We sell accessories for pickups. Owners of one model want to leave valuables in the centre console, so we need a drop-in safe that turns its bin into a lockable box.

1. Volume: 3,000 a year, for this vehicle only.
2. The bin's mouth is 336 mm long and 242 wide. Its corners are cut off, 5 mm across by 14 along at the front and 24 by 28 at the rear. It is 160 mm deep and has no ledge.
3. The side walls lean in 5.5° towards the floor. The floor is flat for 215 mm from the front, then rises at 53° to a shelf 120 mm up.
4. The bin's walls and floor count as part of the barrier. Each side wall takes 4.2 mm screws in two 20 mm pads, 136 and 246 mm from the front and 80 mm up the wall.
5. The closed armrest leaves 35 mm above the rim.
6. The owner fits it from above with hand tools. Once locked, no fastener can be reached.
7. Mass: 4 kg at most.
8. Clear opening: at least 160 mm wide and 170 long. The lid opens 90° or more, rises by itself and shuts with 20 N at most.
9. It opens by a code, with at least 5,000 codes. The owner can change the code without special tools.
10. Anything turned by hand to lock or unlock needs 0.5 N m at most.
11. Locked, it withstands a 300 N pull at the lock and a 5 N m twist. Open, the lid takes 60 N at its edge against its stop. Whatever lifts the lid takes 100 N.
12. Gaps at the lid's sides and front: 3 mm at most.
13. Cabin use from -30 to +80 °C, 8,000 openings, and sometimes a year unopened.
14. We have a general metalworking shop with cutting, forming, welding, machining and coating. Outside firms do casting, moulding, forging, stamping, springs, electronics and plating.

# The design

**Closing only the mouth**

The bin already closes the sides, ends and floor, so the new steel has to close the mouth and carry a pull on the lid down to the four screw pads. A complete steel box is the obvious alternative. Its floor and two ends add about 0.11 m² of 2 mm sheet, or 1.7 kg, and the total passes 5 kg. A plate alone has nothing to rest on, because the mouth has no ledge. I therefore stand a top plate on two side panels and leave the ends and bottom open.

The plate is 332 by 240 mm with clipped corners, which leaves 2 mm at each end of the mouth and 1 mm at each side. The panels lean 5.5° with the walls, and their lower rear corners are cut on a slant over the rising floor. Each has a foot, a top flange and two wall holes. Four M6 studs under the plate pass through 9.5 mm holes in the flanges. The studs' 7.5 mm weld flanges have 1 mm of play all round, so a panel can move out to its wall before its nuts are tightened.

The plate is 2.5 mm S355. Between studs 208 mm apart, a 300 N pull on its 76.5 mm front strip gives 300 × 208 / 4 = 15,600 N mm and 196 MPa, before I count the folded lip. The panels are 2 mm DC01, and the lid and hinge leaves 2 mm S355. With 2.5 mm everywhere the safe would weigh about 4.1 kg.

**A strike folded from the plate**

The opening's front edge folds down and then inwards, into a ledge 131 mm wide. Two rubber bumpers on the ledge stop the lid, and a cam under the lid catches beneath it. One folded lip therefore sets both the closed height and the latch. The cam reaches 28 mm from the lock's axis and overlaps the ledge by 10.5 mm. A quarter turn leaves 4.5 mm between them.

If 300 N acts at the ledge's free edge, 15.25 mm from the lip's middle line, and only the cam's 26 mm of width resists, the ledge sees 169 MPa. The cam is 4 mm S355. Loaded at its very tip, it sees 300 × 28 = 8,400 N mm and about 210 MPa across its square hole, where a ground lead-in thins one side. Both stay well under 355 MPa.

**A lid that rises by itself**

The lid is 174 by 200 mm with edges turned down 12 mm on three sides. It hangs on a 4 mm pin through curled knuckles. Gas struts would take room beside the opening, so I hang two torsion springs on the pin between knuckles. Lid and lock weigh on the hinge with about 1.13 N m when shut. Each spring has seven coils of 1.9 mm wire on a 12 mm mean diameter. Wound 112°, the pair gives about 1.86 N m, where 1.8 mm wire would give 1.5. The wire then works at 32 × 930 / (π × 1.9³) = 1,380 MPa, which calls for the best grade of music wire.

The lid leaf meets the rear edge of the opening at 100°. A 60 N push at the lid's edge, 210 mm from the pin, is 12.6 N m, and the stop lies only 7.6 mm from the pin. The hinge therefore takes about 1,700 N. This bends the lid leaf's knuckle roots to about 175 MPa, so the leaves are S355 too.

**A code inside the knob**

A keypad and motor depend on a battery that may sit for a year between -30 and +80 °C. I choose a mechanical lock. Three wheels give 1,000 codes and four give 10,000. A row of wheels beside a separate latch needs a second opening in the lid and a linkage, so I put the four wheels in the knob that turns the cam.

Each wheel turns a sleeve through teeth, and each sleeve has a round flange with one V notch. A sprung locking plate lies below the four flanges. While any digit is wrong, that flange holds the plate down and its two lugs stand 1.5 mm deep in pockets of the fixed housing. With the right code the plate rises 1.9 mm, which leaves the lugs 0.4 mm clear. The notch's mouth reaches 32° either side and a digit is 36°, so one step off already puts the ridge on the round rim.

A 5 N m twist puts 5,000 / (2 × 14.5) = 172 N on each lug, or 29 MPa on its 4 by 1.5 mm face. At the ends of the quarter turn two dogs take 125 N each. The wheels, shafts and locking plate sit in a rotor below the knob, so tearing off the knob doesn't release the cam.

To change the code, the owner dials the present one and pushes a pin into the knob's 2.5 mm side hole. A slider moves the sleeves 2 mm. Their teeth mesh by 1.5 mm, so the wheels turn free and take new digits.

**Making 3,000 a year**

Plate, panels and lid are laser cut, folded on a press brake and powder coated, which needs no special dies and asks for reliefs beside the folds. Studs and frame leaf are welded on before coating, and the lid's front corners are welded shut and ground. Knob, rotor, housing, locking plate and wheels are zinc die castings, because their pockets, posts and teeth would each take long machining. They need draft and thin, even walls. Only the bores, threads, cross holes and the rotor's spindle are cut afterwards. The wheels' numerals, 0 to 9, aren't in the model yet. An outside firm is to laser-mark them after plating, on the lands between the notches. Sleeves and slider are moulded in acetal. The finger pull is polished 301 strip, 1.5 mm thick. The hinge pin's ring is turned. Wheel shafts, nuts, screws, studs and washers are bought. The lock's hole in the lid is the common 19 mm with 16 mm flats, which suits a bought panel nut.

**Order of assembly**

The lid is bolted to its leaf, and finger pull and housing are clamped on by the panel nut. The pin goes in with the lid open and the springs nearly slack. A ring is pressed on its end, and the last 1 mm of the pin is peened over the ring. The rotor gets its detent spring, locking plate, wheel pack and slider, then the shafts, then the knob, screwed on from below. It drops into the housing, and wave washer, cam and screw close it from beneath. In the vehicle the panels go in first. The top comes down on them, and four cap nuts and four wall screws finish the job.

**Check against the brief**

- Volume: met in the choice of processes. The lock's dies serve this model alone and are not costed.
- Bin and armrest: met. The plate's top is at 158.5 mm and the finger pull's at about 185, against 195.
- Fitting: met. Through the open lid a 10 mm spanner reaches the cap nuts, 15.5 mm beyond the opening's sides, and the 220 mm or so between the panels takes a screwdriver for the wall screws.
- Hidden fasteners: met. Every nut and wall screw is inside, and a side panel bars the hinge pin's way out. A thin tool can reach the pin's end through the gap beside the hinge and would pull off a clip there. The end is therefore peened over a pressed ring, which makes a spring hard to replace.
- Mass: met at about 3.5 kg (plate 0.9, panels 1.5, lid and leaves 0.8, the rest 0.3).
- Opening: met, 177 by about 190 mm, and 100° of travel.
- Rising by itself: to be tested. The margin is least near 55°, where the springs give 1.86 × 57 / 112 = 0.95 N m against a weight of 1.13 × cos 55° = 0.65, so 0.3 N m is left. With 1.8 mm wire it would be only about 0.1, and weak springs might need a finger's help. Shutting takes (1.86 − 1.13) / 0.21 = 3.5 N, which meets the limit of 20.
- Codes: met, 10,000, changed with a pin.
- Turning torque: not yet shown for the cold. I estimate about 0.42 N m at the worst tolerances, but that leaves out how the bumpers and grease stiffen at -30 °C, which must be worked out and measured before release. With bumpers 6 mm wide I estimate 0.24 N m to lock, but 0.56 with the bumpers squeezed most, unless the user presses the lid. Mine are 3 mm wide along the lid's front edge and push half as hard, which saves at least (0.56 − 0.24) / 2 = 0.16 N m and leaves about 0.40. The 1.9 mm lid springs press 2 N harder on the cam than 1.8 mm ones, which adds 2 × 0.5 × 23 = 23 N mm, or 0.02 N m.
- 300 N pull: met in the steel by the stresses above. The screws' hold in the bin, about 75 N each on average, is to be tested. The front two need 300 × 130 / 110 / 2 = 177 N each, as the lock lies 20 mm ahead of them.
- 5 N m twist, 60 N on the open lid and 100 N on the finger pull: met by calculation. The lugs' 29 MPa compares with a yield of about 220 for zinc. The pull sees 100 × 33 N mm, or 352 MPa, and even quarter-hard 301 yields only above 500.
- Gaps: met, with 1.5 mm at the sides, 2 at the lip and 2.5 at the lip's two relief slots. Slots 5 mm wide would be 2 mm too wide. The lid's front corners would be 1 mm over with their 4 mm square reliefs left open, so they are welded shut and ground before coating.
- Climate and 8,000 openings: to be tested, above all the springs and the unhardened cam.

I accept some weak spots. The hinge leaf lies 2 mm below the lid's face and lets light through. One cam holds the lid, not several bolts. A sleeve that lags by a few degrees halves the lugs' clearance. The rotor's shaft holes need a special long drill. The wheels' numerals are only 2 mm high, since the land between two notches is 2.4 mm.

design.py (build123d, millimetres) builds the pieces and their assembly, and ends with product, the parts list, where each made piece names the folder of its shop programs. Its other words: bodies: what moves as one, the first standing still; joins: how the copies of a body hold; joints: a tree, each at 0 in the pose drawn; after: joints that move first; holds_by: the pair that keeps a setting, or hand, or load; flexible: thin and springy; stops: copies that meet at the end of a range; followers: pushed along until they touch; springs: their two ends; order: each copy with the way it comes from, and how far; show: about six seconds of the product at work; stands: false if it is held, hung or bolted down; mounted: what a wall, door or bench holds; bends: pressed aside as the other moves; yearly: how many are made in a year; spec: the ratings, loads, sizes and flows of such a product.

FILE: design.py
"""Drop-in console safe: a steel insert with a spring-assisted lid and a four-wheel combination cam lock."""
from math import acos, atan2, cos, degrees, hypot, radians, sin, tan

from build123d import *


T, BEND_R = 2, 2  # body sheet, inside radius of its folds
FOLD = T + BEND_R
HEIGHT = 158

# Top plate, lid and hinge: heights count from the lid's top face; lid and plate are level underneath
PLATE_W, PLATE_L, PLATE_T, PLATE_R = 240, 332, 2.5, 2
PLATE_TOP = PLATE_T - T
FRONT_CLIP, REAR_CLIP = (5.5, 14.5), (25, 28.5)
OPEN_W, OPEN_FRONT, OPEN_REAR = 177, -83, 134
LIP_W, LIP_Y, RELIEF_W, RELIEF_Y = 131, -83.5, 2.5, -89.5
GAP = 1.5
LID_W, LID_FRONT, LID_REAR = OPEN_W - 2 * GAP, OPEN_FRONT + GAP, 118.5
LID_DEEP = 12
BUMPER, BUMPER_R, BUMPER_X, BUMPER_Y, SQUEEZE = (3, 10, 4), 1, 50, -77.5, 0.3
LEDGE_END, LEDGE_TOP, LEDGE_R = -69.5, SQUEEZE - LID_DEEP - BUMPER[2], 4  # the lip's return, which is the strike
LIP_PATH = [(RELIEF_Y, PLATE_T / 2 - T), (LIP_Y - PLATE_T / 2, PLATE_T / 2 - T),
            (LIP_Y - PLATE_T / 2, LEDGE_TOP - PLATE_T / 2), (LEDGE_END, LEDGE_TOP - PLATE_T / 2)]

PIN_D, PIN_HEAD, PIN_LEAD, KNUCKLE_R, CURL = 4, (6, 1.2), 0.7, 2.2, 290  # the pin is greased
PIN_RING, END_PLAY, PIN_TIP = (3.98, 7, 1.5), 0.5, 3  # ring pressed on the pin: bore, outside, thickness
HINGE_Y, HINGE_Z, HINGE_W = 128.5, -2 * T - KNUCKLE_R, 172
RING_X, PIN_END = HINGE_W / 2 + END_PLAY, HINGE_W / 2 + PIN_TIP
NOTCH_PITCH, NOTCH_W, NOTCH_ROOT, KNUCKLE_W = 27.2, 16, 5.2, 15.2
KNUCKLE_XS = [k * NOTCH_PITCH for k in (-2.5, -0.5, 0.5, 2.5)]
SPRING_XS = [k * NOTCH_PITCH for k in (-1.5, 1.5)]
LID_LEAF_L, FRAME_LEAF_L, LEAF_ROOT = 34, 30, OPEN_REAR - HINGE_Y  # from the pin
LID_LEAF_W, FRAME_LEAF_W, LEAF_R, LEG_SLOT = LID_W - 2 * FOLD, 182, 3, (3, 23)
WIRE, COILS, COIL_PITCH = 1.9, 7, 1.95  # lid springs
COIL_R, LEG = 6, 20
COIL_DROP = COIL_R - WIRE / 2 - PIN_D / 2  # the coil hangs on the pin
LEG_RISE = degrees(atan2(-T - HINGE_Z + COIL_DROP - COIL_R - WIRE / 2, LEG))
LID_OPEN = round(degrees(atan2(LEAF_ROOT, PLATE_TOP - HINGE_Z) + acos((KNUCKLE_R + T) / hypot(LEAF_ROOT, PLATE_TOP - HINGE_Z))), 1)

# Side panels
PANEL_X, LEAN, PANEL_FRONT, PANEL_REAR = 118.5, 5.5, -149, 132
FOOT_X, FOOT_REAR, FOOT_R, SLANT = 73, 44, 5, (7, 126)
HEEL_X = PANEL_X - (HEIGHT - 2 * T) * tan(radians(LEAN))
WALL_YS, WALL_HOLE, WALL_HOLE_UP = (-32, 78), 5, 80  # for 4.2 wall screws
CUTOUT_W, CUTOUT_UP, CUTOUT_R = 16, 140, 4
FLANGE_X, FLANGE_R, STUD_X, STUD_YS, STUD_HOLE = 93, 3, 104, (-95, 110), 9.5  # 1 of play round the stud's weld flange
PLATE_STUDS = [(side * STUD_X, y) for side in (-1, 1) for y in STUD_YS]
LID_STUDS = [(x, 106) for x in (-68, 0, 68)]
STUD_L, NUT_FLANGE, NUT_H, NUT_DEEP = 10, (14.2, 1.1), 14, 9.5  # M6
PANEL_PATH = [(FOOT_X, T / 2), (HEEL_X, T / 2), (PANEL_X, HEIGHT - 1.5 * T), (FLANGE_X, HEIGHT - 1.5 * T)]

# Lock: places count from its axis and the lid's top face
LOCK_Y = -52
BARREL_D, BARREL_AF, BARREL_PITCH, BARREL_LEAD, HOLE_PLAY = 19, 16, 1, 0.6, 0.2  # standard 19 x 16 cam lock hole
COLLAR_D, COLLAR_Z, THREAD_END = 19.9, 0.2, -1.5
PULL_HOLE, PULL_EYE = 20.6, 43
PULL_T, PULL_W, PULL_RADII, PULL_TIP_R = 1.5, 25, (6, 10), 1.5
PULL_PATH = [(0, PULL_T / 2), (29, PULL_T / 2), (43.5, 28), (57, 25)]
BASE_D, BASE_TOP, SKIRT_Z, SKIRT_T = 48, 4.7, 0.3, 1.5
KNOB_Z, KNOB_TOP, KNOB_R, KNOB_TOP_R = 5, 22, 25, 22.5
KNOB_WALL, CEILING = 1.7, 20.8
GRIPS, GRIP_Z, GRIP_AT, GRIP_R = 80, 8.5, 24.35, 0.55
RESET_HOLE, RESET_Z = 2.5, 17.5
WHEEL_D, WHEEL_W, WHEEL_X, ROW_Y, WHEEL_Z, WINDOW = 14, 3.8, 4.2, 8.25, 16.3, (4.2, 11.2)
DIGITS, CLICK_R, CLICK_DEEP = 10, 1.6, 0.4
WHEELS = [(x, y) for y in (-ROW_Y, ROW_Y) for x in (-WHEEL_X, WHEEL_X)]
TICK = (2.6, 0.5, 0.2)

# Inside the lock, drawn with the right code dialled
SHAFT_D, SHAFT_L, SHAFT_BORE, SHAFT_SLIP, SHAFT_PRESS = 2, 35, 2.2, 2.05, 1.98  # holes in the right and left posts
HUB_D, DRUM_D, TOOTH_R, TOOTH_W, MESH, RUN = 4.4, 5.4, 3.7, 0.85, 1.5, 0.2  # sleeve in wheel
TOOTH_LEAD = (0.25, 0.45)  # point of the teeth and flare of their slots: across, along
DISC_R, DISC_X, DISC_T = 4.3, -3.8, 1.6  # sleeve's flange, from the wheel's middle
VEE_R, VEE_SLOPE, VEE_TIP, RIDGE_H = 2.4, 30, 0.4, 1.4  # its notch, and the ridge that rises into it
LIFT, RESET = round(DISC_R - VEE_R, 1), 2  # travel of locking plate and reset slider
FLOOR_R, GATE_FLAT, FLOOR_TOP = 22.8, 22.5, 8  # rotor
POST_X, POST, POST_TOP = 13.5, (4, 4.8), 18.8
BOLT_TOP, BOLT_T, RIB_W, RIB_L = WHEEL_Z - VEE_R - RIDGE_H, 1.9, 3.2, 22  # locking plate
RIB_XS = [x + DISC_X + DISC_T / 2 - RESET / 2 for x in (-WHEEL_X, WHEEL_X)]
LUG_X, LUG, LUG_Z = 14.5, 4, KNOB_Z + 0.1  # the raised lugs lie inside the rotor
POCKET, POCKET_Z = LUG + 0.6, LUG_Z - LIFT - 0.3  # where they drop into the housing
TURN, DOG_RADII, DOG_ARC, DOG_Z, TRACK_PLAY = 90, (18.8, 21.3), 14, 3.5, 0.3  # the rotor's stops
KEYS, KEY_AT, KEY_W, KEY_R, KEY_PLAY = 4, 20, 4, 0.6, 0.1  # the knob's drive on the rotor
GUARD_X, GUARD = 8.4, (2.2, 11)  # rib that bars the reset slider at a wrong code
GUIDE_D, GUIDE_Z, STEM_END, WELL_D, WELL_Z = 4.2, -3.5, -1, 6.6, 4  # the plate's stem in its blind guide, greased
PILOT_D, PILOT_TOP, SOCKET_D, SOCKET_Z = 2.4, 20.4, 4.4, 16.5  # its upper guide in the knob, against cocking
SLIDER_T, SLIDER_W, SLIDER_Z, BUTTON_D, BUTTON_END = 2, 22, (8.4, 19.5), 3, 20.6
TOE_Y, TOE = 4, (2.8, 1.8)
SLIDER_LEAD = 0.4  # countersinks by which the entering shafts lift and centre the slider
SCREW_Y, SCREW_SEAT, SCREW_HOLE, BOSS_D, BOSS_TAP, BOSS_DRILL = 18.5, 6.8, 3.4, 6, 7.5, 11.5  # M3 knob screws
DETENT_T, DETENT_R, FINGER_W, FINGER_LEAN, FLANK, TAB = 0.3, 1.2, 2.4, 35, 2.5, (5, 43)  # noses greased
DETENT_W, DETENT_HOLE, FINGER_ROOT, PRELOAD = 2 * WHEEL_X + FINGER_W, 7, 13.5, 0.4
PEG_Y, PEG_D, PEG_H = 13, 2, 1  # place the detent spring
NOSE_Y = ROW_Y + WHEEL_D / 2 - CLICK_DEEP - PRELOAD + DETENT_R + DETENT_T - (DETENT_R + DETENT_T / 2) / cos(radians(FINGER_LEAN))
NOSE_UP = WHEEL_Z - FLOOR_TOP
FINGER_Y, FLANK_UP = NOSE_Y + FLANK * sin(radians(FINGER_LEAN)), FLANK * cos(radians(FINGER_LEAN))
FINGER = [(FINGER_Y, DETENT_T / 2), (FINGER_Y, NOSE_UP - FLANK_UP), (NOSE_Y, NOSE_UP), (FINGER_Y, NOSE_UP + FLANK_UP)]
DETENT_PATH = [(-y, z) for y, z in reversed(FINGER)] + FINGER
SLEEVE_SEAT = -POST_X - 0.1
SLEEVE_SPRING = (0.4, 3.4, DISC_X - WHEEL_X - SLEEVE_SEAT)  # wire, outside, fitted length
BOLT_SPRING = (0.45, 6, BOLT_TOP - BOLT_T - WELL_Z)
BORE_D, BORE_LEAD, SPINDLE_LEAD = 12, 0.3, 0.2
THRUST_D, THRUST_Z = 15, 3.3  # the rotor's collar, which takes the latch's pull
SPINDLE_D = BORE_D - 0.07  # running fit
SQUARE, SQUARE_R, SQUARE_L, SQUARE_TAP, SQUARE_DRILL = 8, 1, 3.7, 11, 13
WAVE = (12.2, 18, 0.2, 0.8)  # bore, outside, sheet, working height
CAM_T, CAM_W, CAM_REACH, CAM_R, CAM_LEAD = 4, 26, 28, 5, (1.5, 15)  # lead-in: depth, angle
CAM_WASHER, CAM_LOCK = (5.3, 15, 1), (5.1, 9.2, 1.2)  # M5 washers
CAM_TOP = LEDGE_TOP - PLATE_T  # the cam bears under the ledge
BARREL_END = CAM_TOP + WAVE[3]  # the wave washer between them draws the rotor down on its collar

UP, DOWN = (Align.CENTER, Align.CENTER, Align.MIN), (Align.CENTER, Align.CENTER, Align.MAX)


def folded(path, t=T, radii=None):
    """Section of a bent sheet, from the corners of its middle line and its inside radii."""
    with BuildSketch() as section:
        with BuildLine():
            FilletPolyline(path, radius=[r + t / 2 for r in radii or [BEND_R] * (len(path) - 2)])
        trace(line_width=t)
    return section.sketch


def sector(inner, outer, arc):
    """Part of a ring, centred on +y."""
    with BuildSketch() as shape:
        with BuildLine():
            CenterArc((0, 0), (inner + outer) / 2, 90 - arc / 2, arc)
        trace(line_width=outer - inner)
    return shape.sketch


def vee(deep):
    """The sleeve's notch and the locking plate's ridge, about the wheel's axis."""
    point = VEE_TIP / cos(radians(VEE_SLOPE)) - VEE_TIP
    half = (deep + point) / tan(radians(VEE_SLOPE))
    with BuildSketch() as shape:
        Polygon((0, point - VEE_R), (-half, -VEE_R - deep), (half, -VEE_R - deep), align=None)
        fillet(shape.vertices().sort_by(Axis.Y)[-1], VEE_TIP)
    return shape.sketch


def spline_bar(widths, reach):
    """A tooth or its slot, which runs out from the wheel's axis; widths: (place along the axis, width there)."""
    with BuildPart() as bar:
        with BuildSketch():
            Polygon(*[(x, -w / 2) for x, w in widths], *[(x, w / 2) for x, w in reversed(widths)], align=None)
        extrude(amount=reach)
    return bar.part


def keys(play=0):
    """The ribs in the knob's rim; with play, their notches in the rotor."""
    with BuildSketch() as ribs:
        with PolarLocations(KEY_AT - play, KEYS, 180 / KEYS):
            RectangleRounded(KNOB_R - KEY_AT, KEY_W + play, KEY_R, align=(Align.MIN, Align.CENTER))
    return ribs.sketch


def lock_hole():
    with BuildSketch() as hole:
        Circle((BARREL_D + HOLE_PLAY) / 2)
        Rectangle(BARREL_AF + HOLE_PLAY, 2 * BARREL_D, mode=Mode.INTERSECT)
    return hole.sketch


def plate_outline():
    x, y = PLATE_W / 2, PLATE_L / 2
    half = [(x - FRONT_CLIP[0], -y), (x, FRONT_CLIP[1] - y), (x, y - REAR_CLIP[1]), (x - REAR_CLIP[0], y)]
    with BuildSketch() as outline:
        Polygon(*half, *[(-u, v) for u, v in reversed(half)], align=None)
        fillet(outline.vertices(), PLATE_R)
        with Locations((0, (OPEN_FRONT + OPEN_REAR) / 2)):
            Rectangle(OPEN_W, OPEN_REAR - OPEN_FRONT, mode=Mode.SUBTRACT)
        with Locations((0, OPEN_FRONT)):
            Rectangle(LIP_W, 2 * (OPEN_FRONT - LIP_Y + PLATE_T + BEND_R), mode=Mode.SUBTRACT)
            with GridLocations(LIP_W + RELIEF_W, 0, 2, 1):
                SlotOverall(2 * (OPEN_FRONT - RELIEF_Y), RELIEF_W, rotation=90, mode=Mode.SUBTRACT)
    return outline.sketch


def make_top_plate():
    with BuildPart() as plate:
        extrude(Pos(Z=-T) * plate_outline(), amount=PLATE_T, dir=(0, 0, 1))
        with BuildSketch(Plane.YZ):  # strike, folded from the opening: the lid lands on its ledge, and the cam catches under it
            add(folded(LIP_PATH, PLATE_T))
        extrude(amount=LIP_W / 2, both=True)
        fillet(plate.edges().filter_by(Axis.Z).filter_by_position(Axis.Y, LEDGE_END - 0.1, LEDGE_END + 0.1), LEDGE_R)
    return plate.part


def make_right_panel():
    wall = Plane((HEEL_X, 0, T / 2), x_dir=(0, 1, 0), z_dir=(cos(radians(LEAN)), 0, -sin(radians(LEAN))))
    with BuildPart() as panel:
        with BuildSketch(Plane.XZ.offset(-PANEL_FRONT)):
            add(folded(PANEL_PATH))
        extrude(amount=PANEL_REAR - PANEL_FRONT, dir=(0, 1, 0))
        with BuildSketch(wall):
            Polygon((FOOT_REAR, -3 * T), (PANEL_REAR, -3 * T), (PANEL_REAR, SLANT[1]), (FOOT_REAR, SLANT[0]), align=None)
            with Locations([(y, CUTOUT_UP) for y in WALL_YS]):
                RectangleRounded(CUTOUT_W, 40, CUTOUT_R, align=(Align.CENTER, Align.MIN))
            with Locations([(y, WALL_HOLE_UP) for y in WALL_YS]):
                Circle(WALL_HOLE / 2)
        extrude(amount=40, both=True, mode=Mode.SUBTRACT)
        fillet(panel.edges().filter_by(Axis.Z).group_by(Axis.X)[0], FOOT_R)
        fillet(panel.edges().filter_by(Axis.Z).filter_by_position(Axis.X, FLANGE_X - 0.1, FLANGE_X + 0.1), FLANGE_R)
        with Locations([(STUD_X, y, HEIGHT) for y in STUD_YS]):
            Hole(STUD_HOLE / 2, 3 * T)
    return panel.part


def make_left_panel():
    with BuildPart() as panel:
        add(mirror(make_right_panel(), Plane.YZ, mode=Mode.PRIVATE))
    return panel.part


def lid_block(inset, radius):
    """The lid's outside; with inset, its hollow, which runs out at the rear and below."""
    with BuildPart() as block:
        with Locations((0, LID_FRONT + inset, -inset)):
            Box(LID_W - 2 * inset, LID_REAR - LID_FRONT, LID_DEEP, align=(Align.CENTER, Align.MIN, Align.MAX))
        fillet(block.edges().group_by(Axis.Z)[-1].sort_by(Axis.Y)[:3], radius)
    return block.part


def make_lid():
    """Folded down on three sides; its front corners are welded shut and ground."""
    with BuildPart() as lid:
        add(lid_block(0, FOLD))
        add(lid_block(T, BEND_R), mode=Mode.SUBTRACT)
        with BuildSketch():
            with Locations((0, LOCK_Y)):
                add(lock_hole())
        extrude(amount=-T, mode=Mode.SUBTRACT)
    return lid.part


def lid_leaf_outline(reach=0):
    """The leaf about the pin; reach is the length of its knuckles before they are curled."""
    with BuildSketch() as leaf:
        Rectangle(LID_LEAF_W, LID_LEAF_L, align=(Align.CENTER, Align.MAX))
        fillet(leaf.vertices().group_by(Axis.Y)[0], LEAF_R)
        with Locations((0, reach)):
            Rectangle(HINGE_W, HINGE_Y - LID_REAR - 0.5 + reach, align=(Align.CENTER, Align.MAX))
        with Locations([(x, -NOTCH_ROOT) for x in KNUCKLE_XS + SPRING_XS]):
            Rectangle(NOTCH_W, LID_LEAF_L, align=(Align.CENTER, Align.MIN), mode=Mode.SUBTRACT)
        with Locations([(x + NOTCH_W / 2 - LEG_SLOT[0] / 2, 0) for x in SPRING_XS]):
            SlotOverall(2 * LEG_SLOT[1], LEG_SLOT[0], rotation=90, mode=Mode.SUBTRACT)
        with Locations([(x, y - HINGE_Y) for x, y in LID_STUDS]):
            Circle(STUD_HOLE / 2, mode=Mode.SUBTRACT)
    return leaf.sketch


def frame_leaf_outline(reach=0):
    with BuildSketch() as leaf:
        with Locations((0, LEAF_ROOT)):
            Rectangle(FRAME_LEAF_W, FRAME_LEAF_L - LEAF_ROOT, align=(Align.CENTER, Align.MIN))
        fillet(leaf.vertices().group_by(Axis.Y)[-1], LEAF_R)
        with Locations([(x, -reach) for x in KNUCKLE_XS]):
            Rectangle(KNUCKLE_W, LEAF_ROOT + reach, align=(Align.CENTER, Align.MIN))
        with Locations([(x - NOTCH_W / 2 + LEG_SLOT[0] / 2, 0) for x in SPRING_XS]):
            SlotOverall(2 * LEG_SLOT[1], LEG_SLOT[0], rotation=90, mode=Mode.SUBTRACT)
    return leaf.sketch


def curled(outline, way):
    """A hinge leaf whose fingers are curled down round the pin."""
    with BuildPart() as leaf:
        extrude(Pos(Z=KNUCKLE_R) * outline, amount=T, dir=(0, 0, 1))
        revolve(leaf.faces().filter_by(Axis.Y).filter_by_position(Axis.Y, -0.01, 0.01), Axis((0, 0, 0), (way, 0, 0)), CURL)
    return leaf.part


def make_lid_leaf():
    return curled(lid_leaf_outline(), -1)


def make_frame_leaf():
    return curled(frame_leaf_outline(), 1)


def make_hinge_pin():
    with BuildPart() as pin:
        with BuildSketch(Plane.YZ.offset(-HINGE_W / 2)):
            Circle(PIN_HEAD[0] / 2)
        extrude(amount=-PIN_HEAD[1])
        with BuildSketch(Plane.YZ.offset(PIN_END)):
            Circle(PIN_D / 2)
        extrude(amount=-PIN_END - HINGE_W / 2)
        chamfer(pin.edges().sort_by(Axis.X)[-1], PIN_LEAD)  # drawn before this end is peened over the ring
    return pin.part


def make_lid_spring():
    """Torsion spring about x: the rear leg bears under the top plate, the front leg under the lid."""
    length, way = (COILS - 2 * LEG_RISE / 360) * COIL_PITCH, Vector(0, cos(radians(LEG_RISE)), sin(radians(LEG_RISE)))
    axis = Plane((-length / 2, 0, 0), x_dir=way.rotate(Axis.X, 90), z_dir=(1, 0, 0))
    with BuildPart() as spring:
        with BuildLine() as coil:
            add(axis * Edge.make_helix(COIL_PITCH, length, COIL_R))
        with BuildSketch(Plane(coil.line @ 0, z_dir=coil.line % 0)):
            Circle(WIRE / 2)
        sweep(path=coil.line, is_frenet=True)
        for end in spring.faces().filter_by(GeomType.PLANE):
            side = 1 if end.center().X < 0 else -1
            extrude(end, amount=LEG, dir=(0, side * way.Y, way.Z))
    return spring.part


def make_bumper():
    with BuildPart() as bumper:
        with BuildSketch():
            RectangleRounded(*BUMPER[:2], BUMPER_R)
        extrude(amount=BUMPER[2])
    return bumper.part


def make_finger_pull():
    with BuildPart() as pull:
        with BuildSketch(Plane.YZ):
            add(folded(PULL_PATH, PULL_T, PULL_RADII))
        extrude(amount=PULL_W / 2, both=True)
        fillet(pull.faces().sort_by(Axis.Y)[-1].edges().sort_by(SortBy.LENGTH)[:2], PULL_TIP_R)
        Cylinder(PULL_EYE / 2, PULL_T, align=UP)
        Cylinder(PULL_HOLE / 2, PULL_T, align=UP, mode=Mode.SUBTRACT)
    return pull.part


def barrel_flats():
    """What lies between the barrel's two flats, which are cast with draft."""
    with BuildPart() as slab:
        with BuildSketch(Plane.XY.offset(PULL_T)):
            Rectangle(BARREL_AF, 2 * BARREL_D)
        extrude(amount=BARREL_END - PULL_T, taper=0.75)
    return slab.part

def make_lock_housing():
    with BuildPart() as housing:
        with BuildSketch(Plane.XY.offset(BASE_TOP)):
            Circle(BASE_D / 2)
        extrude(amount=SKIRT_Z - BASE_TOP, taper=1.5)
        with BuildSketch(Plane.XY.offset(SKIRT_Z)):  # room for the finger pull
            Circle(BASE_D / 2 - SKIRT_T)
            Rectangle(PULL_W + 0.6, BASE_D, align=(Align.CENTER, Align.MIN))
        extrude(amount=PULL_T - SKIRT_Z, taper=5, mode=Mode.SUBTRACT)
        with BuildPart() as barrel:  # M19 x 1
            with Locations((0, 0, BARREL_END)):
                Cylinder(BARREL_D / 2, PULL_T - BARREL_END, align=UP)
            chamfer(barrel.edges().sort_by(Axis.Z)[0], BARREL_LEAD)
            with Locations((0, 0, COLLAR_Z)):
                Cylinder(COLLAR_D / 2, PULL_T - COLLAR_Z, align=UP)
            add(barrel_flats(), mode=Mode.INTERSECT)
        fillet(housing.faces().filter_by(Plane.XY).filter_by_position(Axis.Z, PULL_T - 0.1, PULL_T + 0.1)[0].inner_wires().edges(), 0.3)
        with BuildSketch(Plane.XY.offset(KNOB_Z)):  # tracks for the rotor's dogs; their ends stop the knob
            with PolarLocations(0, 2, TURN / 2):
                add(sector(DOG_RADII[0] - TRACK_PLAY, DOG_RADII[1] + TRACK_PLAY, TURN + DOG_ARC))
        extrude(amount=DOG_Z - TRACK_PLAY - KNOB_Z, taper=2, mode=Mode.SUBTRACT)
        with BuildSketch(Plane.XY.offset(KNOB_Z)):  # pockets where the lowered lugs lock, at both ends of the turn
            with PolarLocations(LUG_X, 360 // TURN):
                RectangleRounded(POCKET, POCKET, 0.4)
        extrude(amount=POCKET_Z - KNOB_Z, taper=1, mode=Mode.SUBTRACT)
        fillet(housing.faces().filter_by(Plane.XY).filter_by_position(Axis.Z, POCKET_Z - 0.1, DOG_Z).edges(), 0.25)
        with Locations((0, 0, BASE_TOP)):
            CounterBoreHole(BORE_D / 2, THRUST_D / 2 + 0.4, BASE_TOP - THRUST_Z)
        chamfer(housing.faces().filter_by(Plane.XY).filter_by_position(Axis.Z, THRUST_Z - 0.05, THRUST_Z + 0.05)[0].inner_wires().edges(), BORE_LEAD)
    return housing.part


def knob_room():
    """The knob's hollow."""
    slope = (KNOB_R - KNOB_TOP_R) / (KNOB_TOP - KNOB_Z)
    with BuildPart() as room:
        with Locations((0, 0, KNOB_Z)):
            Cone(KNOB_R - KNOB_WALL, KNOB_R - KNOB_WALL - slope * (CEILING - KNOB_Z), CEILING - KNOB_Z, align=UP)
        with BuildSketch(Plane.XY.offset(FLOOR_TOP + DETENT_T)):  # screw bosses
            with PolarLocations(SCREW_Y + BOSS_D, 2, 90):
                SlotCenterToCenter(2 * BOSS_D, BOSS_D)
        extrude(amount=KNOB_TOP - FLOOR_TOP, taper=-1, mode=Mode.SUBTRACT)
        with BuildSketch(Plane.XY.offset(SOCKET_Z)):  # socket for the locking plate's pilot
            Circle(SOCKET_D / 2)
            Circle(PILOT_D / 2 + 0.04, mode=Mode.SUBTRACT)
        extrude(amount=KNOB_TOP - SOCKET_Z, taper=-1, mode=Mode.SUBTRACT)
        fillet(room.edges().filter_by(GeomType.HYPERBOLA), 0.5)
        fillet(room.faces().group_by(Axis.Z)[-1].edges(), 0.3)
        with BuildSketch(Plane.XY.offset(KNOB_Z)):
            add(keys())
        extrude(amount=KNOB_TOP - KNOB_Z, taper=-2, mode=Mode.SUBTRACT)
    return room.part


def knob_casting():
    with BuildPart() as knob:
        with Locations((0, 0, KNOB_Z)):
            Cone(KNOB_R, KNOB_TOP_R, KNOB_TOP - KNOB_Z, align=UP)
        fillet(knob.edges().sort_by(Axis.Z)[-1], 0.7)
        add(knob_room(), mode=Mode.SUBTRACT)
        with Locations((0, 0, GRIP_Z)), PolarLocations(GRIP_AT, GRIPS):
            Cone(GRIP_R, GRIP_R + 0.25, 9, align=UP, mode=Mode.SUBTRACT)
        with BuildSketch(Plane.XY.offset(CEILING)):
            with Locations(WHEELS):
                RectangleRounded(*WINDOW, 0.3)
        extrude(amount=KNOB_TOP - CEILING, taper=-3, mode=Mode.SUBTRACT)
        with Locations([(x - WHEEL_X, y, KNOB_TOP) for x, y in WHEELS]):  # index marks
            Box(*TICK, align=DOWN, mode=Mode.SUBTRACT)
    return knob.part


def make_knob():
    with BuildPart() as knob:
        add(knob_casting())
        with BuildSketch(Plane.YZ.offset(BUTTON_END)):
            with Locations((0, RESET_Z)):
                Circle(RESET_HOLE / 2)
        extrude(amount=KNOB_R - BUTTON_END, mode=Mode.SUBTRACT)
        with Locations([(0, y, FLOOR_TOP + DETENT_T) for y in (-SCREW_Y, SCREW_Y)]):  # M3
            Cylinder(1.5, BOSS_TAP, align=UP, mode=Mode.SUBTRACT)
            Cylinder(1.25, BOSS_DRILL, align=UP, mode=Mode.SUBTRACT)
    return knob.part


def rotor_body():
    """The knob's floor, with the spindle that turns the cam."""
    with BuildPart() as rotor:
        with BuildSketch(Plane.XY.offset(KNOB_Z)):
            Circle(FLOOR_R)
            Rectangle(2 * GATE_FLAT, 3 * FLOOR_R, mode=Mode.INTERSECT)
        extrude(amount=FLOOR_TOP - KNOB_Z, taper=2)
        with BuildSketch(Plane.XY.offset(KNOB_Z)):
            add(keys(KEY_PLAY))
        extrude(amount=FLOOR_TOP - KNOB_Z, taper=-2, mode=Mode.SUBTRACT)
        with BuildSketch(Plane.XY.offset(FLOOR_TOP)):  # posts for the shafts
            with GridLocations(2 * POST_X + POST[0], 2 * ROW_Y, 2, 2):
                Rectangle(*POST)
        extrude(amount=POST_TOP - FLOOR_TOP, taper=1)
        with Locations([(0, y, FLOOR_TOP) for y in (-PEG_Y, PEG_Y)]):
            Cone(PEG_D / 2, PEG_D / 2 - 0.1, PEG_H, align=UP)
        with BuildSketch(Plane.XY.offset(KNOB_Z)):  # dogs
            with PolarLocations(0, 2, 90):
                add(sector(*DOG_RADII, DOG_ARC))
        extrude(amount=DOG_Z - KNOB_Z, taper=2)
        with Locations((0, 0, KNOB_Z)):
            Cone(THRUST_D / 2 - 0.1, THRUST_D / 2, KNOB_Z - THRUST_Z, align=DOWN)
            Cylinder(SPINDLE_D / 2, KNOB_Z - CAM_TOP, align=DOWN)
        chamfer(rotor.edges().sort_by(Axis.Z)[0], SPINDLE_LEAD)
        fillet(rotor.edges().filter_by(lambda e: e.geom_type == GeomType.CIRCLE and e.is_closed).filter_by_position(Axis.Z, KNOB_Z - 0.1, KNOB_Z + 0.1), 0.4)
        with BuildSketch(Plane.XY.offset(CAM_TOP)):
            RectangleRounded(SQUARE, SQUARE, SQUARE_R)
        extrude(amount=-SQUARE_L, taper=1)
        with BuildSketch(Plane.XY.offset(KNOB_Z)):  # slots for the lugs, holes for the knob screws
            with GridLocations(2 * LUG_X, 0, 2, 1):
                RectangleRounded(LUG + 0.1, LUG + 0.1, 0.3)
            with GridLocations(0, 2 * SCREW_Y, 1, 2):
                Circle(SCREW_HOLE / 2)
        extrude(amount=FLOOR_TOP - KNOB_Z, taper=-3, mode=Mode.SUBTRACT)
        with Locations([(0, y, KNOB_Z) for y in (-SCREW_Y, SCREW_Y)]):
            Cone(3.15, 3, SCREW_SEAT - KNOB_Z, align=UP, mode=Mode.SUBTRACT)
        with Locations((0, 0, WELL_Z)):  # well for the spring
            Cone(WELL_D / 2, WELL_D / 2 + 0.25, FLOOR_TOP - WELL_Z, align=UP, mode=Mode.SUBTRACT)
    return rotor.part


def make_rotor():
    """It carries the shafts in closed holes, so the lock stays locked without its knob."""
    with BuildPart() as rotor:
        add(rotor_body())
        for side, hole in ((1, SHAFT_SLIP), (-1, SHAFT_PRESS)):
            with BuildSketch(Plane.YZ):
                with Locations((-ROW_Y, WHEEL_Z), (ROW_Y, WHEEL_Z)):
                    Circle(hole / 2)
            extrude(amount=side * FLOOR_R, mode=Mode.SUBTRACT)
        with Locations((0, 0, GUIDE_Z)):
            Cylinder(GUIDE_D / 2, WELL_Z - GUIDE_Z, align=UP, mode=Mode.SUBTRACT)
        with Locations((0, 0, CAM_TOP - SQUARE_L)):  # M5, with a wall between it and the guide
            Cylinder(2.5, SQUARE_TAP, align=UP, mode=Mode.SUBTRACT)
            Cylinder(2.1, SQUARE_DRILL, align=UP, mode=Mode.SUBTRACT)
    return rotor.part


def make_locking_plate():
    """A round sleeve flange holds its lugs down in the housing; into four notches it rises and frees the knob."""
    with BuildPart() as plate:
        with BuildSketch(Plane.XY.offset(BOLT_TOP)):
            Rectangle(2 * LUG_X, LUG)
            with Locations([(x, 0) for x in RIB_XS]):
                Rectangle(RIB_W, RIB_L)
            with Locations((GUARD_X, 0)):
                Rectangle(*GUARD)
        extrude(amount=-BOLT_T, taper=1)
        with BuildSketch(Plane.XY.offset(BOLT_TOP)):
            with GridLocations(2 * LUG_X, 0, 2, 1):
                Rectangle(LUG, LUG)
        extrude(amount=LUG_Z - BOLT_TOP, taper=1)
        with BuildSketch(*[Plane.YZ.offset(x) for x in RIB_XS]):
            with Locations((-ROW_Y, WHEEL_Z), (ROW_Y, WHEEL_Z)):
                add(vee(RIDGE_H))
        extrude(amount=RIB_W / 2, both=True)
        with BuildSketch(Plane.XY.offset(BOLT_TOP - BOLT_T + 0.5)):
            Circle(GUIDE_D / 2)
        extrude(amount=STEM_END - BOLT_TOP + BOLT_T - 0.5, taper=0.6)
        with BuildSketch(Plane.XY.offset(BOLT_TOP)):
            Circle(PILOT_D / 2)
        extrude(amount=PILOT_TOP - BOLT_TOP, taper=1)
        fillet(plate.edges().sort_by(Axis.Z)[-1], PILOT_D / 4)
    return plate.part


def make_wheel():
    face, width = -WHEEL_W / 2, TOOTH_W + RUN
    slot = spline_bar([(face, width + 2 * TOOTH_LEAD[0]), (face + TOOTH_LEAD[1], width), (face + MESH + 0.3, width)], TOOTH_R + RUN)
    with BuildPart() as wheel:
        with BuildSketch(Plane.YZ.offset(face)):
            Circle(WHEEL_D / 2)
            with PolarLocations(WHEEL_D / 2 - CLICK_DEEP + CLICK_R, DIGITS):
                Circle(CLICK_R, mode=Mode.SUBTRACT)
        extrude(amount=WHEEL_W, taper=0.6)
        with Locations(Plane.YZ.offset(face).reverse()):
            CounterBoreHole((HUB_D + RUN) / 2, DRUM_D / 2 + RUN, MESH + 0.3)
        with Locations([Rot(X=(n + 0.5) * 360 / DIGITS) for n in range(DIGITS)]):  # ten places for the sleeve's teeth
            add(slot, mode=Mode.SUBTRACT)
    return wheel.part


def make_sleeve():
    root, tip = DISC_X + DISC_T, MESH - WHEEL_W / 2
    tooth = spline_bar([(root, TOOTH_W), (tip - TOOTH_LEAD[1], TOOTH_W), (tip, TOOTH_W - 2 * TOOTH_LEAD[0])], TOOTH_R)
    with BuildPart() as sleeve:
        with BuildSketch(Plane.YZ.offset(DISC_X)):
            Circle(DISC_R)
            add(vee(DISC_R), mode=Mode.SUBTRACT)
        extrude(amount=DISC_T)
        with BuildSketch(Plane.YZ.offset(root)):
            Circle(DRUM_D / 2)
            add(vee(DISC_R), mode=Mode.SUBTRACT)
        extrude(amount=tip - root)
        with Locations([Rot(X=(n + 0.5) * 360 / DIGITS) for n in range(1 - DIGITS // 2, DIGITS // 2 - 1)]):  # none at the notch
            add(tooth)
        with BuildSketch(Plane.YZ.offset(DISC_X)):
            Circle(HUB_D / 2 + 0.08)
        extrude(amount=2 * WHEEL_X, taper=0.6)
        with BuildSketch(Plane.YZ.offset(DISC_X)):
            Circle(SHAFT_BORE / 2 - 0.04)
        extrude(amount=2 * WHEEL_X, taper=-0.6, mode=Mode.SUBTRACT)
    return sleeve.part


def make_reset_slider():
    """A pin through the knob's hole pushes it, and it slides the sleeves out of the wheels' teeth."""
    face, rows = POST_X - SLIDER_T, [(-ROW_Y, WHEEL_Z), (ROW_Y, WHEEL_Z)]
    with BuildPart() as slider:
        with BuildSketch(Plane.YZ.offset(face)):
            with Locations((0, SLIDER_Z[0])):
                RectangleRounded(SLIDER_W, SLIDER_Z[1] - SLIDER_Z[0], 1, align=(Align.CENTER, Align.MIN))
                RectangleRounded(LUG + 0.8, 2 * (BOLT_TOP - SLIDER_Z[0] + 0.4), 0.4, mode=Mode.SUBTRACT)
        extrude(amount=SLIDER_T)
        with BuildSketch(Plane.YZ.offset(face)):  # bosses that push the sleeves
            with Locations(rows):
                Circle(HUB_D / 2)
        extrude(amount=3 * WHEEL_X + DISC_X - face, taper=1)
        with BuildSketch(Plane.YZ.offset(face)):  # toes that pass under the raised locking plate
            with Locations((-TOE_Y, SLIDER_Z[0]), (TOE_Y, SLIDER_Z[0])):
                Rectangle(*TOE, align=(Align.CENTER, Align.MIN))
        extrude(amount=0.3 - RESET, taper=1)
        with BuildSketch(Plane.YZ.offset(POST_X)):
            with Locations((0, RESET_Z)):
                Circle(BUTTON_D / 2)
        extrude(amount=BUTTON_END - POST_X, taper=1)
        with Locations(Plane.YZ.offset(POST_X)), Locations(rows):
            CounterSinkHole(SHAFT_BORE / 2, SHAFT_BORE / 2 + SLIDER_LEAD, POST_X, 90)
    return slider.part


def detent_outline(length):
    """Seen from above: four fingers, and two tabs that the knob's bosses clamp."""
    with BuildSketch() as outline:
        Rectangle(DETENT_W, 2 * FINGER_ROOT)
        RectangleRounded(*TAB, 1)
        with GridLocations(2 * WHEEL_X, 0, 2, 1):
            Rectangle(FINGER_W, length)
        Circle(DETENT_HOLE / 2, mode=Mode.SUBTRACT)
        with GridLocations(0, 2 * SCREW_Y, 1, 2):
            Circle(SCREW_HOLE / 2, mode=Mode.SUBTRACT)
        with GridLocations(0, 2 * PEG_Y, 1, 2):
            Circle(PEG_D / 2 + 0.05, mode=Mode.SUBTRACT)
    return outline.sketch


def make_detent_spring():
    """Drawn free: each nose stands in its wheel's notch by the preload."""
    with BuildPart() as detent:
        extrude(detent_outline(2 * FINGER_ROOT), amount=DETENT_T, dir=(0, 0, 1))
        for x in (-WHEEL_X, WHEEL_X):
            with BuildSketch(Plane.YZ.offset(x)):
                add(folded(DETENT_PATH, DETENT_T, [DETENT_R] * 6))
            extrude(amount=FINGER_W / 2, both=True)
        Hole(DETENT_HOLE / 2)
    return detent.part


def cam_outline():
    with BuildSketch() as outline:
        Rectangle(CAM_W, CAM_REACH, align=(Align.CENTER, Align.MAX))
        fillet(outline.vertices().group_by(Axis.Y)[0], CAM_R)
        Circle(CAM_W / 2)
        RectangleRounded(SQUARE + HOLE_PLAY, SQUARE + HOLE_PLAY, SQUARE_R, mode=Mode.SUBTRACT)
    return outline.sketch


def make_cam():
    deep, run = CAM_LEAD[0], CAM_LEAD[0] / tan(radians(CAM_LEAD[1]))
    with BuildPart() as cam:
        extrude(cam_outline(), amount=CAM_T, dir=(0, 0, -1))
        with BuildSketch(Plane.XZ):  # lead-in that draws the lid down on its bumpers
            Polygon((CAM_W / 2, -deep), (CAM_W / 2, 0), (CAM_W / 2 - run, 0), align=None)
        extrude(amount=CAM_REACH, both=True, mode=Mode.SUBTRACT)
    return cam.part


def ring(bore, outside, high):
    with BuildPart() as part:
        Cylinder(outside / 2, high, align=UP)
        Hole(bore / 2)
    return part.part


def make_sleeve_spring():
    wire, outside, length = SLEEVE_SPRING
    return ring(outside - 2 * wire, outside, length)  # the coil's envelope


def make_plate_spring():
    wire, outside, length = BOLT_SPRING
    return ring(outside - 2 * wire, outside, length)  # the coil's envelope


def make_cam_washer():
    return ring(*CAM_WASHER)


def make_cam_lock_washer():
    return ring(*CAM_LOCK)  # split, and pressed flat


def make_wheel_shaft():
    with BuildPart() as shaft:
        Cylinder(SHAFT_D / 2, SHAFT_L, align=UP)
        chamfer(shaft.edges().filter_by(GeomType.CIRCLE), 0.2)
    return shaft.part


def make_weld_stud():
    with BuildPart() as stud:
        Cylinder(3.75, 1, align=UP)
        Cylinder(3, STUD_L, align=UP)
        chamfer(stud.edges().sort_by(Axis.Z)[-1], 0.6)
    return stud.part


def make_cap_nut():
    with BuildPart() as nut:
        Cylinder(NUT_FLANGE[0] / 2, NUT_FLANGE[1], align=UP)  # its teeth left off
        with BuildSketch():
            RegularPolygon(5, 6, major_radius=False)
        extrude(amount=6)
        Cylinder(4.75, NUT_H, align=UP)
        fillet(nut.edges().sort_by(Axis.Z)[-1], 4.5)
        Cylinder(3, NUT_DEEP, align=UP, mode=Mode.SUBTRACT)
    return nut.part


def make_pin_ring():
    return ring(*PIN_RING)


def make_lock_nut():
    with BuildPart() as nut:
        with BuildSketch():
            RegularPolygon(11, 6, major_radius=False)
            Circle(BARREL_D / 2, mode=Mode.SUBTRACT)
        extrude(amount=3)
    return nut.part


def make_wave_washer():
    bore, outside, t, high = WAVE
    rims = [Edge.make_spline([(d / 2 * cos(radians(a)), d / 2 * sin(radians(a)), (high - t) / 2 * (1 + cos(radians(3 * a))))
                              for a in range(0, 360, 10)], periodic=True) for d in (bore, outside)]
    with BuildPart() as washer:
        extrude(Face.make_surface_from_curves(*rims), amount=t, dir=(0, 0, 1))
    return washer.part


def make_knob_screw():
    with BuildPart() as screw:
        Cylinder(2.85, 1.65, align=UP)
        fillet(screw.edges().sort_by(Axis.Z)[-1], 1.4)
        Cylinder(1.5, 8, align=DOWN)
        with BuildSketch(Plane.XY.offset(1.65)):
            RegularPolygon(1, 6, major_radius=False)
        extrude(amount=-1.05, mode=Mode.SUBTRACT)
    return screw.part


def make_cam_screw():
    with BuildPart() as screw:
        Cylinder(4.75, 3.7, align=UP)
        fillet(screw.edges().sort_by(Axis.Z)[-1], 1.85)
        Cylinder(2.5, 12, align=DOWN)
        with Locations((0, 0, 3.7)), PolarLocations(0, 2, 0, 180):
            Box(4.75, 1, 1.85, align=DOWN, mode=Mode.SUBTRACT)
    return screw.part


if __name__ == "__main__":
    top, hinge, lock = Pos(Z=HEIGHT), Pos(0, HINGE_Y, HEIGHT + HINGE_Z), Pos(0, LOCK_Y, HEIGHT)
    flip, along_x = Rot(X=180), Rot(Y=90)
    stud, nut, bumper = make_weld_stud(), make_cap_nut(), make_bumper()
    wheel, sleeve, lid_spring, shaft = make_wheel(), make_sleeve(), make_lid_spring(), make_wheel_shaft()
    studs = [top * Pos(x, y, -T) * flip for x, y in PLATE_STUDS + LID_STUDS]
    under_cam = lock * Pos(Z=CAM_TOP - CAM_T) * flip
    assembly = Compound(children=[
        top * make_top_plate(),  # Top plate-1
        Pos() * make_left_panel(),  # Left panel-1
        Pos() * make_right_panel(),  # Right panel-1
        *[at * stud for at in studs],  # Weld stud
        *[at * Pos(Z=T) * nut for at in studs],  # Cap nut
        *[top * Pos(x, BUMPER_Y, LEDGE_TOP) * bumper for x in (-BUMPER_X, BUMPER_X)],  # Bumper
        top * make_lid(),  # Lid-1
        hinge * make_lid_leaf(),  # Lid leaf-1
        hinge * make_frame_leaf(),  # Frame leaf-1
        hinge * make_hinge_pin(),  # Hinge pin-1
        hinge * Pos(RING_X) * along_x * make_pin_ring(),  # Pin ring-1
        *[hinge * Pos(x, 0, -COIL_DROP) * lid_spring for x in SPRING_XS],  # Lid spring
        lock * make_finger_pull(),  # Finger pull-1
        lock * make_lock_housing(),  # Lock housing-1
        lock * Pos(Z=-T) * flip * make_lock_nut(),  # Lock nut-1
        lock * Pos(Z=CAM_TOP) * make_wave_washer(),  # Wave washer-1
        lock * make_rotor(),  # Rotor-1
        lock * make_knob(),  # Knob-1
        *[lock * Pos(0, y, SCREW_SEAT) * flip * make_knob_screw() for y in (-SCREW_Y, SCREW_Y)],  # Knob screw
        lock * Pos(Z=FLOOR_TOP) * make_detent_spring(),  # Detent spring-1
        lock * make_locking_plate(),  # Locking plate-1
        lock * Pos(Z=WELL_Z) * make_plate_spring(),  # Plate spring-1
        *[lock * Pos(-SHAFT_L / 2, y, WHEEL_Z) * along_x * shaft for y in (-ROW_Y, ROW_Y)],  # Wheel shaft
        *[lock * Pos(x, y, WHEEL_Z) * wheel for x, y in WHEELS],  # Wheel
        *[lock * Pos(x, y, WHEEL_Z) * sleeve for x, y in WHEELS],  # Sleeve
        *[lock * Pos(SLEEVE_SEAT, y, WHEEL_Z) * along_x * make_sleeve_spring() for y in (-ROW_Y, ROW_Y)],  # Sleeve spring
        lock * make_reset_slider(),  # Reset slider-1
        lock * Pos(Z=CAM_TOP) * make_cam(),  # Cam-1
        under_cam * make_cam_washer(),  # Cam washer-1
        under_cam * Pos(Z=CAM_WASHER[2]) * make_cam_lock_washer(),  # Cam lock washer-1
        under_cam * Pos(Z=CAM_WASHER[2] + CAM_LOCK[2]) * make_cam_screw(),  # Cam screw-1
    ])


def copies(name, *numbers):
    return [f"{name}-{n}" for n in numbers]


def in_lock(x, y, z):
    return [x, LOCK_Y + y, HEIGHT + z]


def made(folder, material, finish, **more):
    return {"folder": folder, "material": material, "finish": finish, **more}


def thread(male, d, pitch, start, end):
    return {"male": male, "d": d, "pitch": pitch, "from": start, "to": end}

def put(names, way, travel):
    return {"put": names, "from": way, "travel": travel}


POWDER = "#3a3b3f paint"  # textured black powder

STRONG = "structural steel S355"  # its cold-forming grade S355MC
ABOVE, BELOW, LEFT, RIGHT = [0, 0, 1], [0, 0, -1], [-1, 0, 0], [1, 0, 0]
FOUR, UNDER_LID = (1, 2, 3, 4), (5, 6, 7)
product = {
    "name": "Console safe with combination lock",
    "yearly": 3000,
    "pieces": {
        "Top plate": made("top_plate", STRONG, POWDER),
        "Left panel": made("left_panel", "steel DC01", POWDER),
        "Right panel": made("right_panel", "steel DC01", POWDER),
        "Lid": made("lid", STRONG, POWDER),
        "Lid leaf": made("lid_leaf", STRONG, POWDER),
        "Frame leaf": made("frame_leaf", STRONG, POWDER),
        "Hinge pin": made("hinge_pin", "cold-heading steel C10C", "zinc steel"),
        "Pin ring": made("pin_ring", "cold-heading steel C10C", "zinc steel"),
        "Lid spring": made("lid_spring", "spring steel", "zinc steel", flexible=True),  # music wire EN 10270-1 DH
        "Bumper": made("bumper", "rubber EPDM", "black rubber"),  # 40 Shore A: soft, so that the knob turns lightly
        "Finger pull": made("finger_pull", "stainless spring steel 301", "polished stainless steel"),
        "Lock housing": made("lock_housing", "zinc", "#141414 paint", threads=[thread(True, BARREL_D, BARREL_PITCH, [0, 0, THREAD_END], [0, 0, BARREL_END])]),
        "Knob": made("knob", "zinc", "#141414 paint"),
        "Rotor": made("rotor", "zinc", "zinc"),
        "Locking plate": made("locking_plate", "zinc", "zinc"),
        "Wheel": made("wheel", "zinc", "nickel"),
        "Sleeve": made("sleeve", "acetal (POM)", "black plastic"),
        "Reset slider": made("reset_slider", "acetal (POM)", "black plastic"),
        "Detent spring": made("detent_spring", "stainless spring steel 301", "bright steel", flexible=True),
        "Plate spring": made("plate_spring", "stainless steel 304", "bright steel"),
        "Sleeve spring": made("sleeve_spring", "stainless steel 304", "bright steel"),
        "Cam": made("cam", STRONG, "zinc steel"),
        "Wheel shaft": {"bought": "ISO2338 2x35"},
        "Knob screw": {"bought": "ISO7380 M3x8"},
        "Cam screw": {"bought": "ISO7045 M5x12"},
        "Cap nut": {"bought": "serrated flange cap nut M6, hexagon 10, flange 14.2, 14 high, zinc plated", "material": "mild steel",
                    "finish": "zinc steel", "grams": 5.8, "threads": [thread(False, 6, 1, [0, 0, 0], [0, 0, NUT_DEEP])]},
        "Cam washer": {"bought": "large or penny washer ISO7093 M5, 15 x 1, zinc steel", "material": "mild steel", "finish": "zinc steel", "grams": 1.2},
        "Cam lock washer": {"bought": "spring lock washer M5, DIN 127 B, 5.1 x 9.2 x 1.2", "material": "spring steel", "finish": "zinc steel", "grams": 0.36},
        "Weld stud": {"bought": "weld stud M6 x 10, ISO 13918 PT, steel 4.8, copper plated", "material": "mild steel S235",
                      "finish": "copper plated steel", "grams": 1.93, "threads": [thread(True, 6, 1, [0, 0, 2], [0, 0, STUD_L])]},
        "Lock nut": {"bought": "thin panel nut M19x1, hexagon 22, 3 thick, brass", "material": "brass", "finish": "nickel", "grams": 3.8,
                     "threads": [thread(False, BARREL_D, BARREL_PITCH, [0, 0, 0], [0, 0, 3])]},
        "Wave washer": {"bought": "wave spring washer 12 x 18 x 0.2, for 12 mm shaft, 25 N", "material": "spring steel",
                        "finish": "bright steel", "grams": 0.2, "flexible": True},
    },
    "bodies": {
        "frame": ["Top plate-1"],
        "lid": ["Lid-1", "Lid leaf-1", "Hinge pin-1", "Pin ring-1", "Finger pull-1", "Lock housing-1", "Lock nut-1", "Wave washer-1",
                *copies("Weld stud", *UNDER_LID), *copies("Cap nut", *UNDER_LID)],
        "knob": ["Rotor-1", "Knob-1", "Detent spring-1", "Plate spring-1", "Cam-1", "Cam washer-1", "Cam lock washer-1", "Cam screw-1",
                 *[copy for name in ("Knob screw", "Wheel shaft", "Sleeve spring") for copy in copies(name, 1, 2)]],
        "locking plate": ["Locking plate-1"],
        "slider": ["Reset slider-1"],
        **{f"wheel {n}": [f"Wheel-{n}"] for n in FOUR},
        **{f"sleeve {n}": [f"Sleeve-{n}"] for n in FOUR},
    },
    "joins": [
        ["Frame leaf-1", "Top plate-1", "weld"],  # six spot welds, 30 apart, before the powder
        *[[stud, "Top plate-1", "weld"] for stud in copies("Weld stud", *FOUR)],  # capacitor discharge
        *[[stud, "Lid-1", "weld"] for stud in copies("Weld stud", *UNDER_LID)],
        *[[bumper, "Top plate-1", "glue"] for bumper in copies("Bumper", 1, 2)],  # self-adhesive
        ["Pin ring-1", "Hinge pin-1", "press"],  # then the pin's end is peened over it
        *[[shaft, "Rotor-1", "press"] for shaft in copies("Wheel shaft", 1, 2)],
        ["Lock nut-1", "Lock housing-1", "glue"],
        ["Cam screw-1", "Rotor-1", "glue"],
        *[[screw, "Knob-1", "glue"] for screw in copies("Knob screw", 1, 2)],
    ],
    "joints": [
        # the springs outweigh the lid a little at every angle: unlatched, it rises, and a finger presses it shut
        {"name": "lid", "type": "hinge", "on": "frame", "moves": "lid", "at": [0, HINGE_Y, HEIGHT + HINGE_Z], "axis": LEFT,
         "range": [0, LID_OPEN], "after": {"knob": TURN}, "holds_by": "hand"},
        # knob and reset move only with the code dialled, as drawn, and the wheels only with the knob at an end
        {"name": "knob", "type": "hinge", "on": "lid", "moves": "knob", "at": in_lock(0, 0, 0), "axis": BELOW, "range": [0, TURN],
         "holds_by": ["Wave washer-1", "Cam-1"]},
        {"name": "locking plate", "type": "slide", "on": "knob", "moves": "locking plate", "at": in_lock(0, 0, 0), "axis": BELOW, "range": [0, LIFT]},
        {"name": "reset", "type": "slide", "on": "knob", "moves": "slider", "at": in_lock(POST_X, 0, WHEEL_Z), "axis": LEFT, "range": [0, RESET]},
        *[{"name": f"wheel {n}", "type": "hinge", "on": "knob", "moves": f"wheel {n}", "at": in_lock(x, y, WHEEL_Z), "axis": RIGHT,
           "holds_by": ["Detent spring-1", f"Wheel-{n}"]} for n, (x, y) in zip(FOUR, WHEELS)],
        # a sleeve turns with its wheel only while its teeth mesh; slid out, it stands still and the wheel takes a new digit
        *[{"name": f"sleeve {n}", "type": "slide", "on": f"wheel {n}", "moves": f"sleeve {n}", "at": in_lock(x, y, WHEEL_Z), "axis": LEFT,
           "range": [0, RESET]} for n, (x, y) in zip(FOUR, WHEELS)],
    ],
    "stops": [
        {"joint": "lid", "at": 0, "between": ["Lid-1", "Bumper-1"]},
        {"joint": "lid", "at": LID_OPEN, "between": ["Lid leaf-1", "Top plate-1"]},
        *[{"joint": "knob", "at": end, "between": ["Rotor-1", "Lock housing-1"]} for end in (0, TURN)],
        {"joint": "reset", "at": 0, "between": ["Reset slider-1", "Rotor-1"]},
        {"joint": "reset", "at": RESET, "between": ["Reset slider-1", "Locking plate-1"]},
    ],
    "followers": [
        *[{"joint": f"sleeve {n}", "between": [f"Sleeve-{n}", "Reset slider-1"], "toward": -1} for n in (2, 4)],
        *[{"joint": f"sleeve {n}", "between": [f"Sleeve-{n}", f"Sleeve-{n + 1}"], "toward": -1} for n in (1, 3)],
        {"joint": "locking plate", "between": ["Locking plate-1", *copies("Sleeve", *FOUR)], "toward": -1},
    ],
    "bends": [["Detent spring-1", wheel] for wheel in copies("Wheel", *FOUR)],
    "springs": [
        *[{"copy": f"Lid spring-{n}", "from": ["frame", [x - COILS * COIL_PITCH / 2, HINGE_Y + LEG, HEIGHT - T - WIRE / 2]],
           "to": ["lid", [x + COILS * COIL_PITCH / 2, HINGE_Y - LEG, HEIGHT - T - WIRE / 2]]} for n, x in enumerate(SPRING_XS, 1)],
        {"copy": "Plate spring-1", "from": ["knob", in_lock(0, 0, WELL_Z)], "to": ["locking plate", in_lock(0, 0, BOLT_TOP - BOLT_T)]},
        *[{"copy": f"Sleeve spring-{n}", "from": ["knob", in_lock(SLEEVE_SEAT, y, WHEEL_Z)],
           "to": [f"sleeve {2 * n - 1}", in_lock(DISC_X - WHEEL_X, y, WHEEL_Z)]} for n, y in ((1, -ROW_Y), (2, ROW_Y))],
    ],
    "order": [
        {"put": ["Top plate-1"]},
        put(copies("Weld stud", *FOUR), BELOW, 30),
        put(["Frame leaf-1"], BELOW, 30),
        put(copies("Bumper", 1, 2), ABOVE, 30),
        {"group": "lid", "steps": [
            {"put": ["Lid-1"]},
            put(copies("Weld stud", *UNDER_LID), BELOW, 30),
            put(["Lid leaf-1"], BELOW, 30),
            put(copies("Cap nut", *UNDER_LID), BELOW, 30),
            put(["Finger pull-1"], ABOVE, 20),
            put(["Lock housing-1"], ABOVE, 50),
            put(["Lock nut-1"], BELOW, 30)]},
        put(["@lid"], ABOVE, 40),
        put(copies("Lid spring", 1, 2), BELOW, 30),
        put(["Hinge pin-1"], LEFT, 220),  # with the lid held open, where the springs are nearly slack
        put(["Pin ring-1"], RIGHT, 15),
        {"group": "knob", "steps": [
            {"put": ["Rotor-1"]},
            put(["Detent spring-1"], ABOVE, 20),
            put(["Plate spring-1"], ABOVE, 25),
            put(["Locking plate-1"], ABOVE, 30),
            {"group": "wheels", "steps": [  # strung on two short slave pins, in a nest that holds the springs back
                {"put": copies("Sleeve", 2, 4)},
                put(copies("Wheel", 2, 4), RIGHT, 20),
                put(copies("Wheel", 1, 3), LEFT, 20),
                put(copies("Sleeve", 1, 3), LEFT, 20),
                put(copies("Sleeve spring", 1, 2), LEFT, 20)]},
            put(["@wheels"], ABOVE, 25),
            put(["Reset slider-1"], ABOVE, 25),  # astride the locking plate, between the sleeves' ends and the right posts
            put(copies("Wheel shaft", 1, 2), RIGHT, 45),  # they drive the slave pins out, and are pressed home flush
            put(["Knob-1"], ABOVE, 30),
            put(copies("Knob screw", 1, 2), BELOW, 30)]},
        put(["@knob"], ABOVE, 55),
        *[put([copy], BELOW, 30) for copy in ("Wave washer-1", "Cam-1", "Cam washer-1", "Cam lock washer-1", "Cam screw-1")],
        put(["Left panel-1", "Right panel-1"], BELOW, 30),  # in the vehicle they stand first and the top comes down on them
        put(copies("Cap nut", *FOUR), BELOW, 20),
    ],
    "show": [
        {"move": {"wheel 1": 108, "wheel 2": -72, "wheel 3": 144, "wheel 4": -108}, "seconds": 0.8},
        {"move": {f"wheel {n}": 0 for n in FOUR}, "seconds": 0.8},
        {"move": {"knob": TURN}, "seconds": 0.8},
        {"move": {"lid": 100}, "seconds": 1.6},
        {"move": {"lid": 0}, "seconds": 1.4},
        {"move": {"knob": 0}, "seconds": 0.8},
    ],
    "stands": False,
    "mounted": ["Left panel-1", "Right panel-1"],  # to the bin's walls, by four 4.2 screws that come loose in the kit and aren't drawn
    "spec": {
        "size": [PLATE_L, PLATE_W, None],
        "grams": 3500,
        "loads": [
            {"on": "Knob-1", "newtons": 300, "way": ABOVE, "at": in_lock(0, 0, KNOB_TOP)},  # a pull on the locked lid
            {"on": "Finger pull-1", "newtons": 100, "way": ABOVE, "at": in_lock(0, *PULL_PATH[-1])},  # a finger's full force
            {"joint": "knob", "newton_metres": 5},  # a hand's full twist
            {"joint": "lid", "newtons": 60},  # a push against its stop
        ],
    },
}
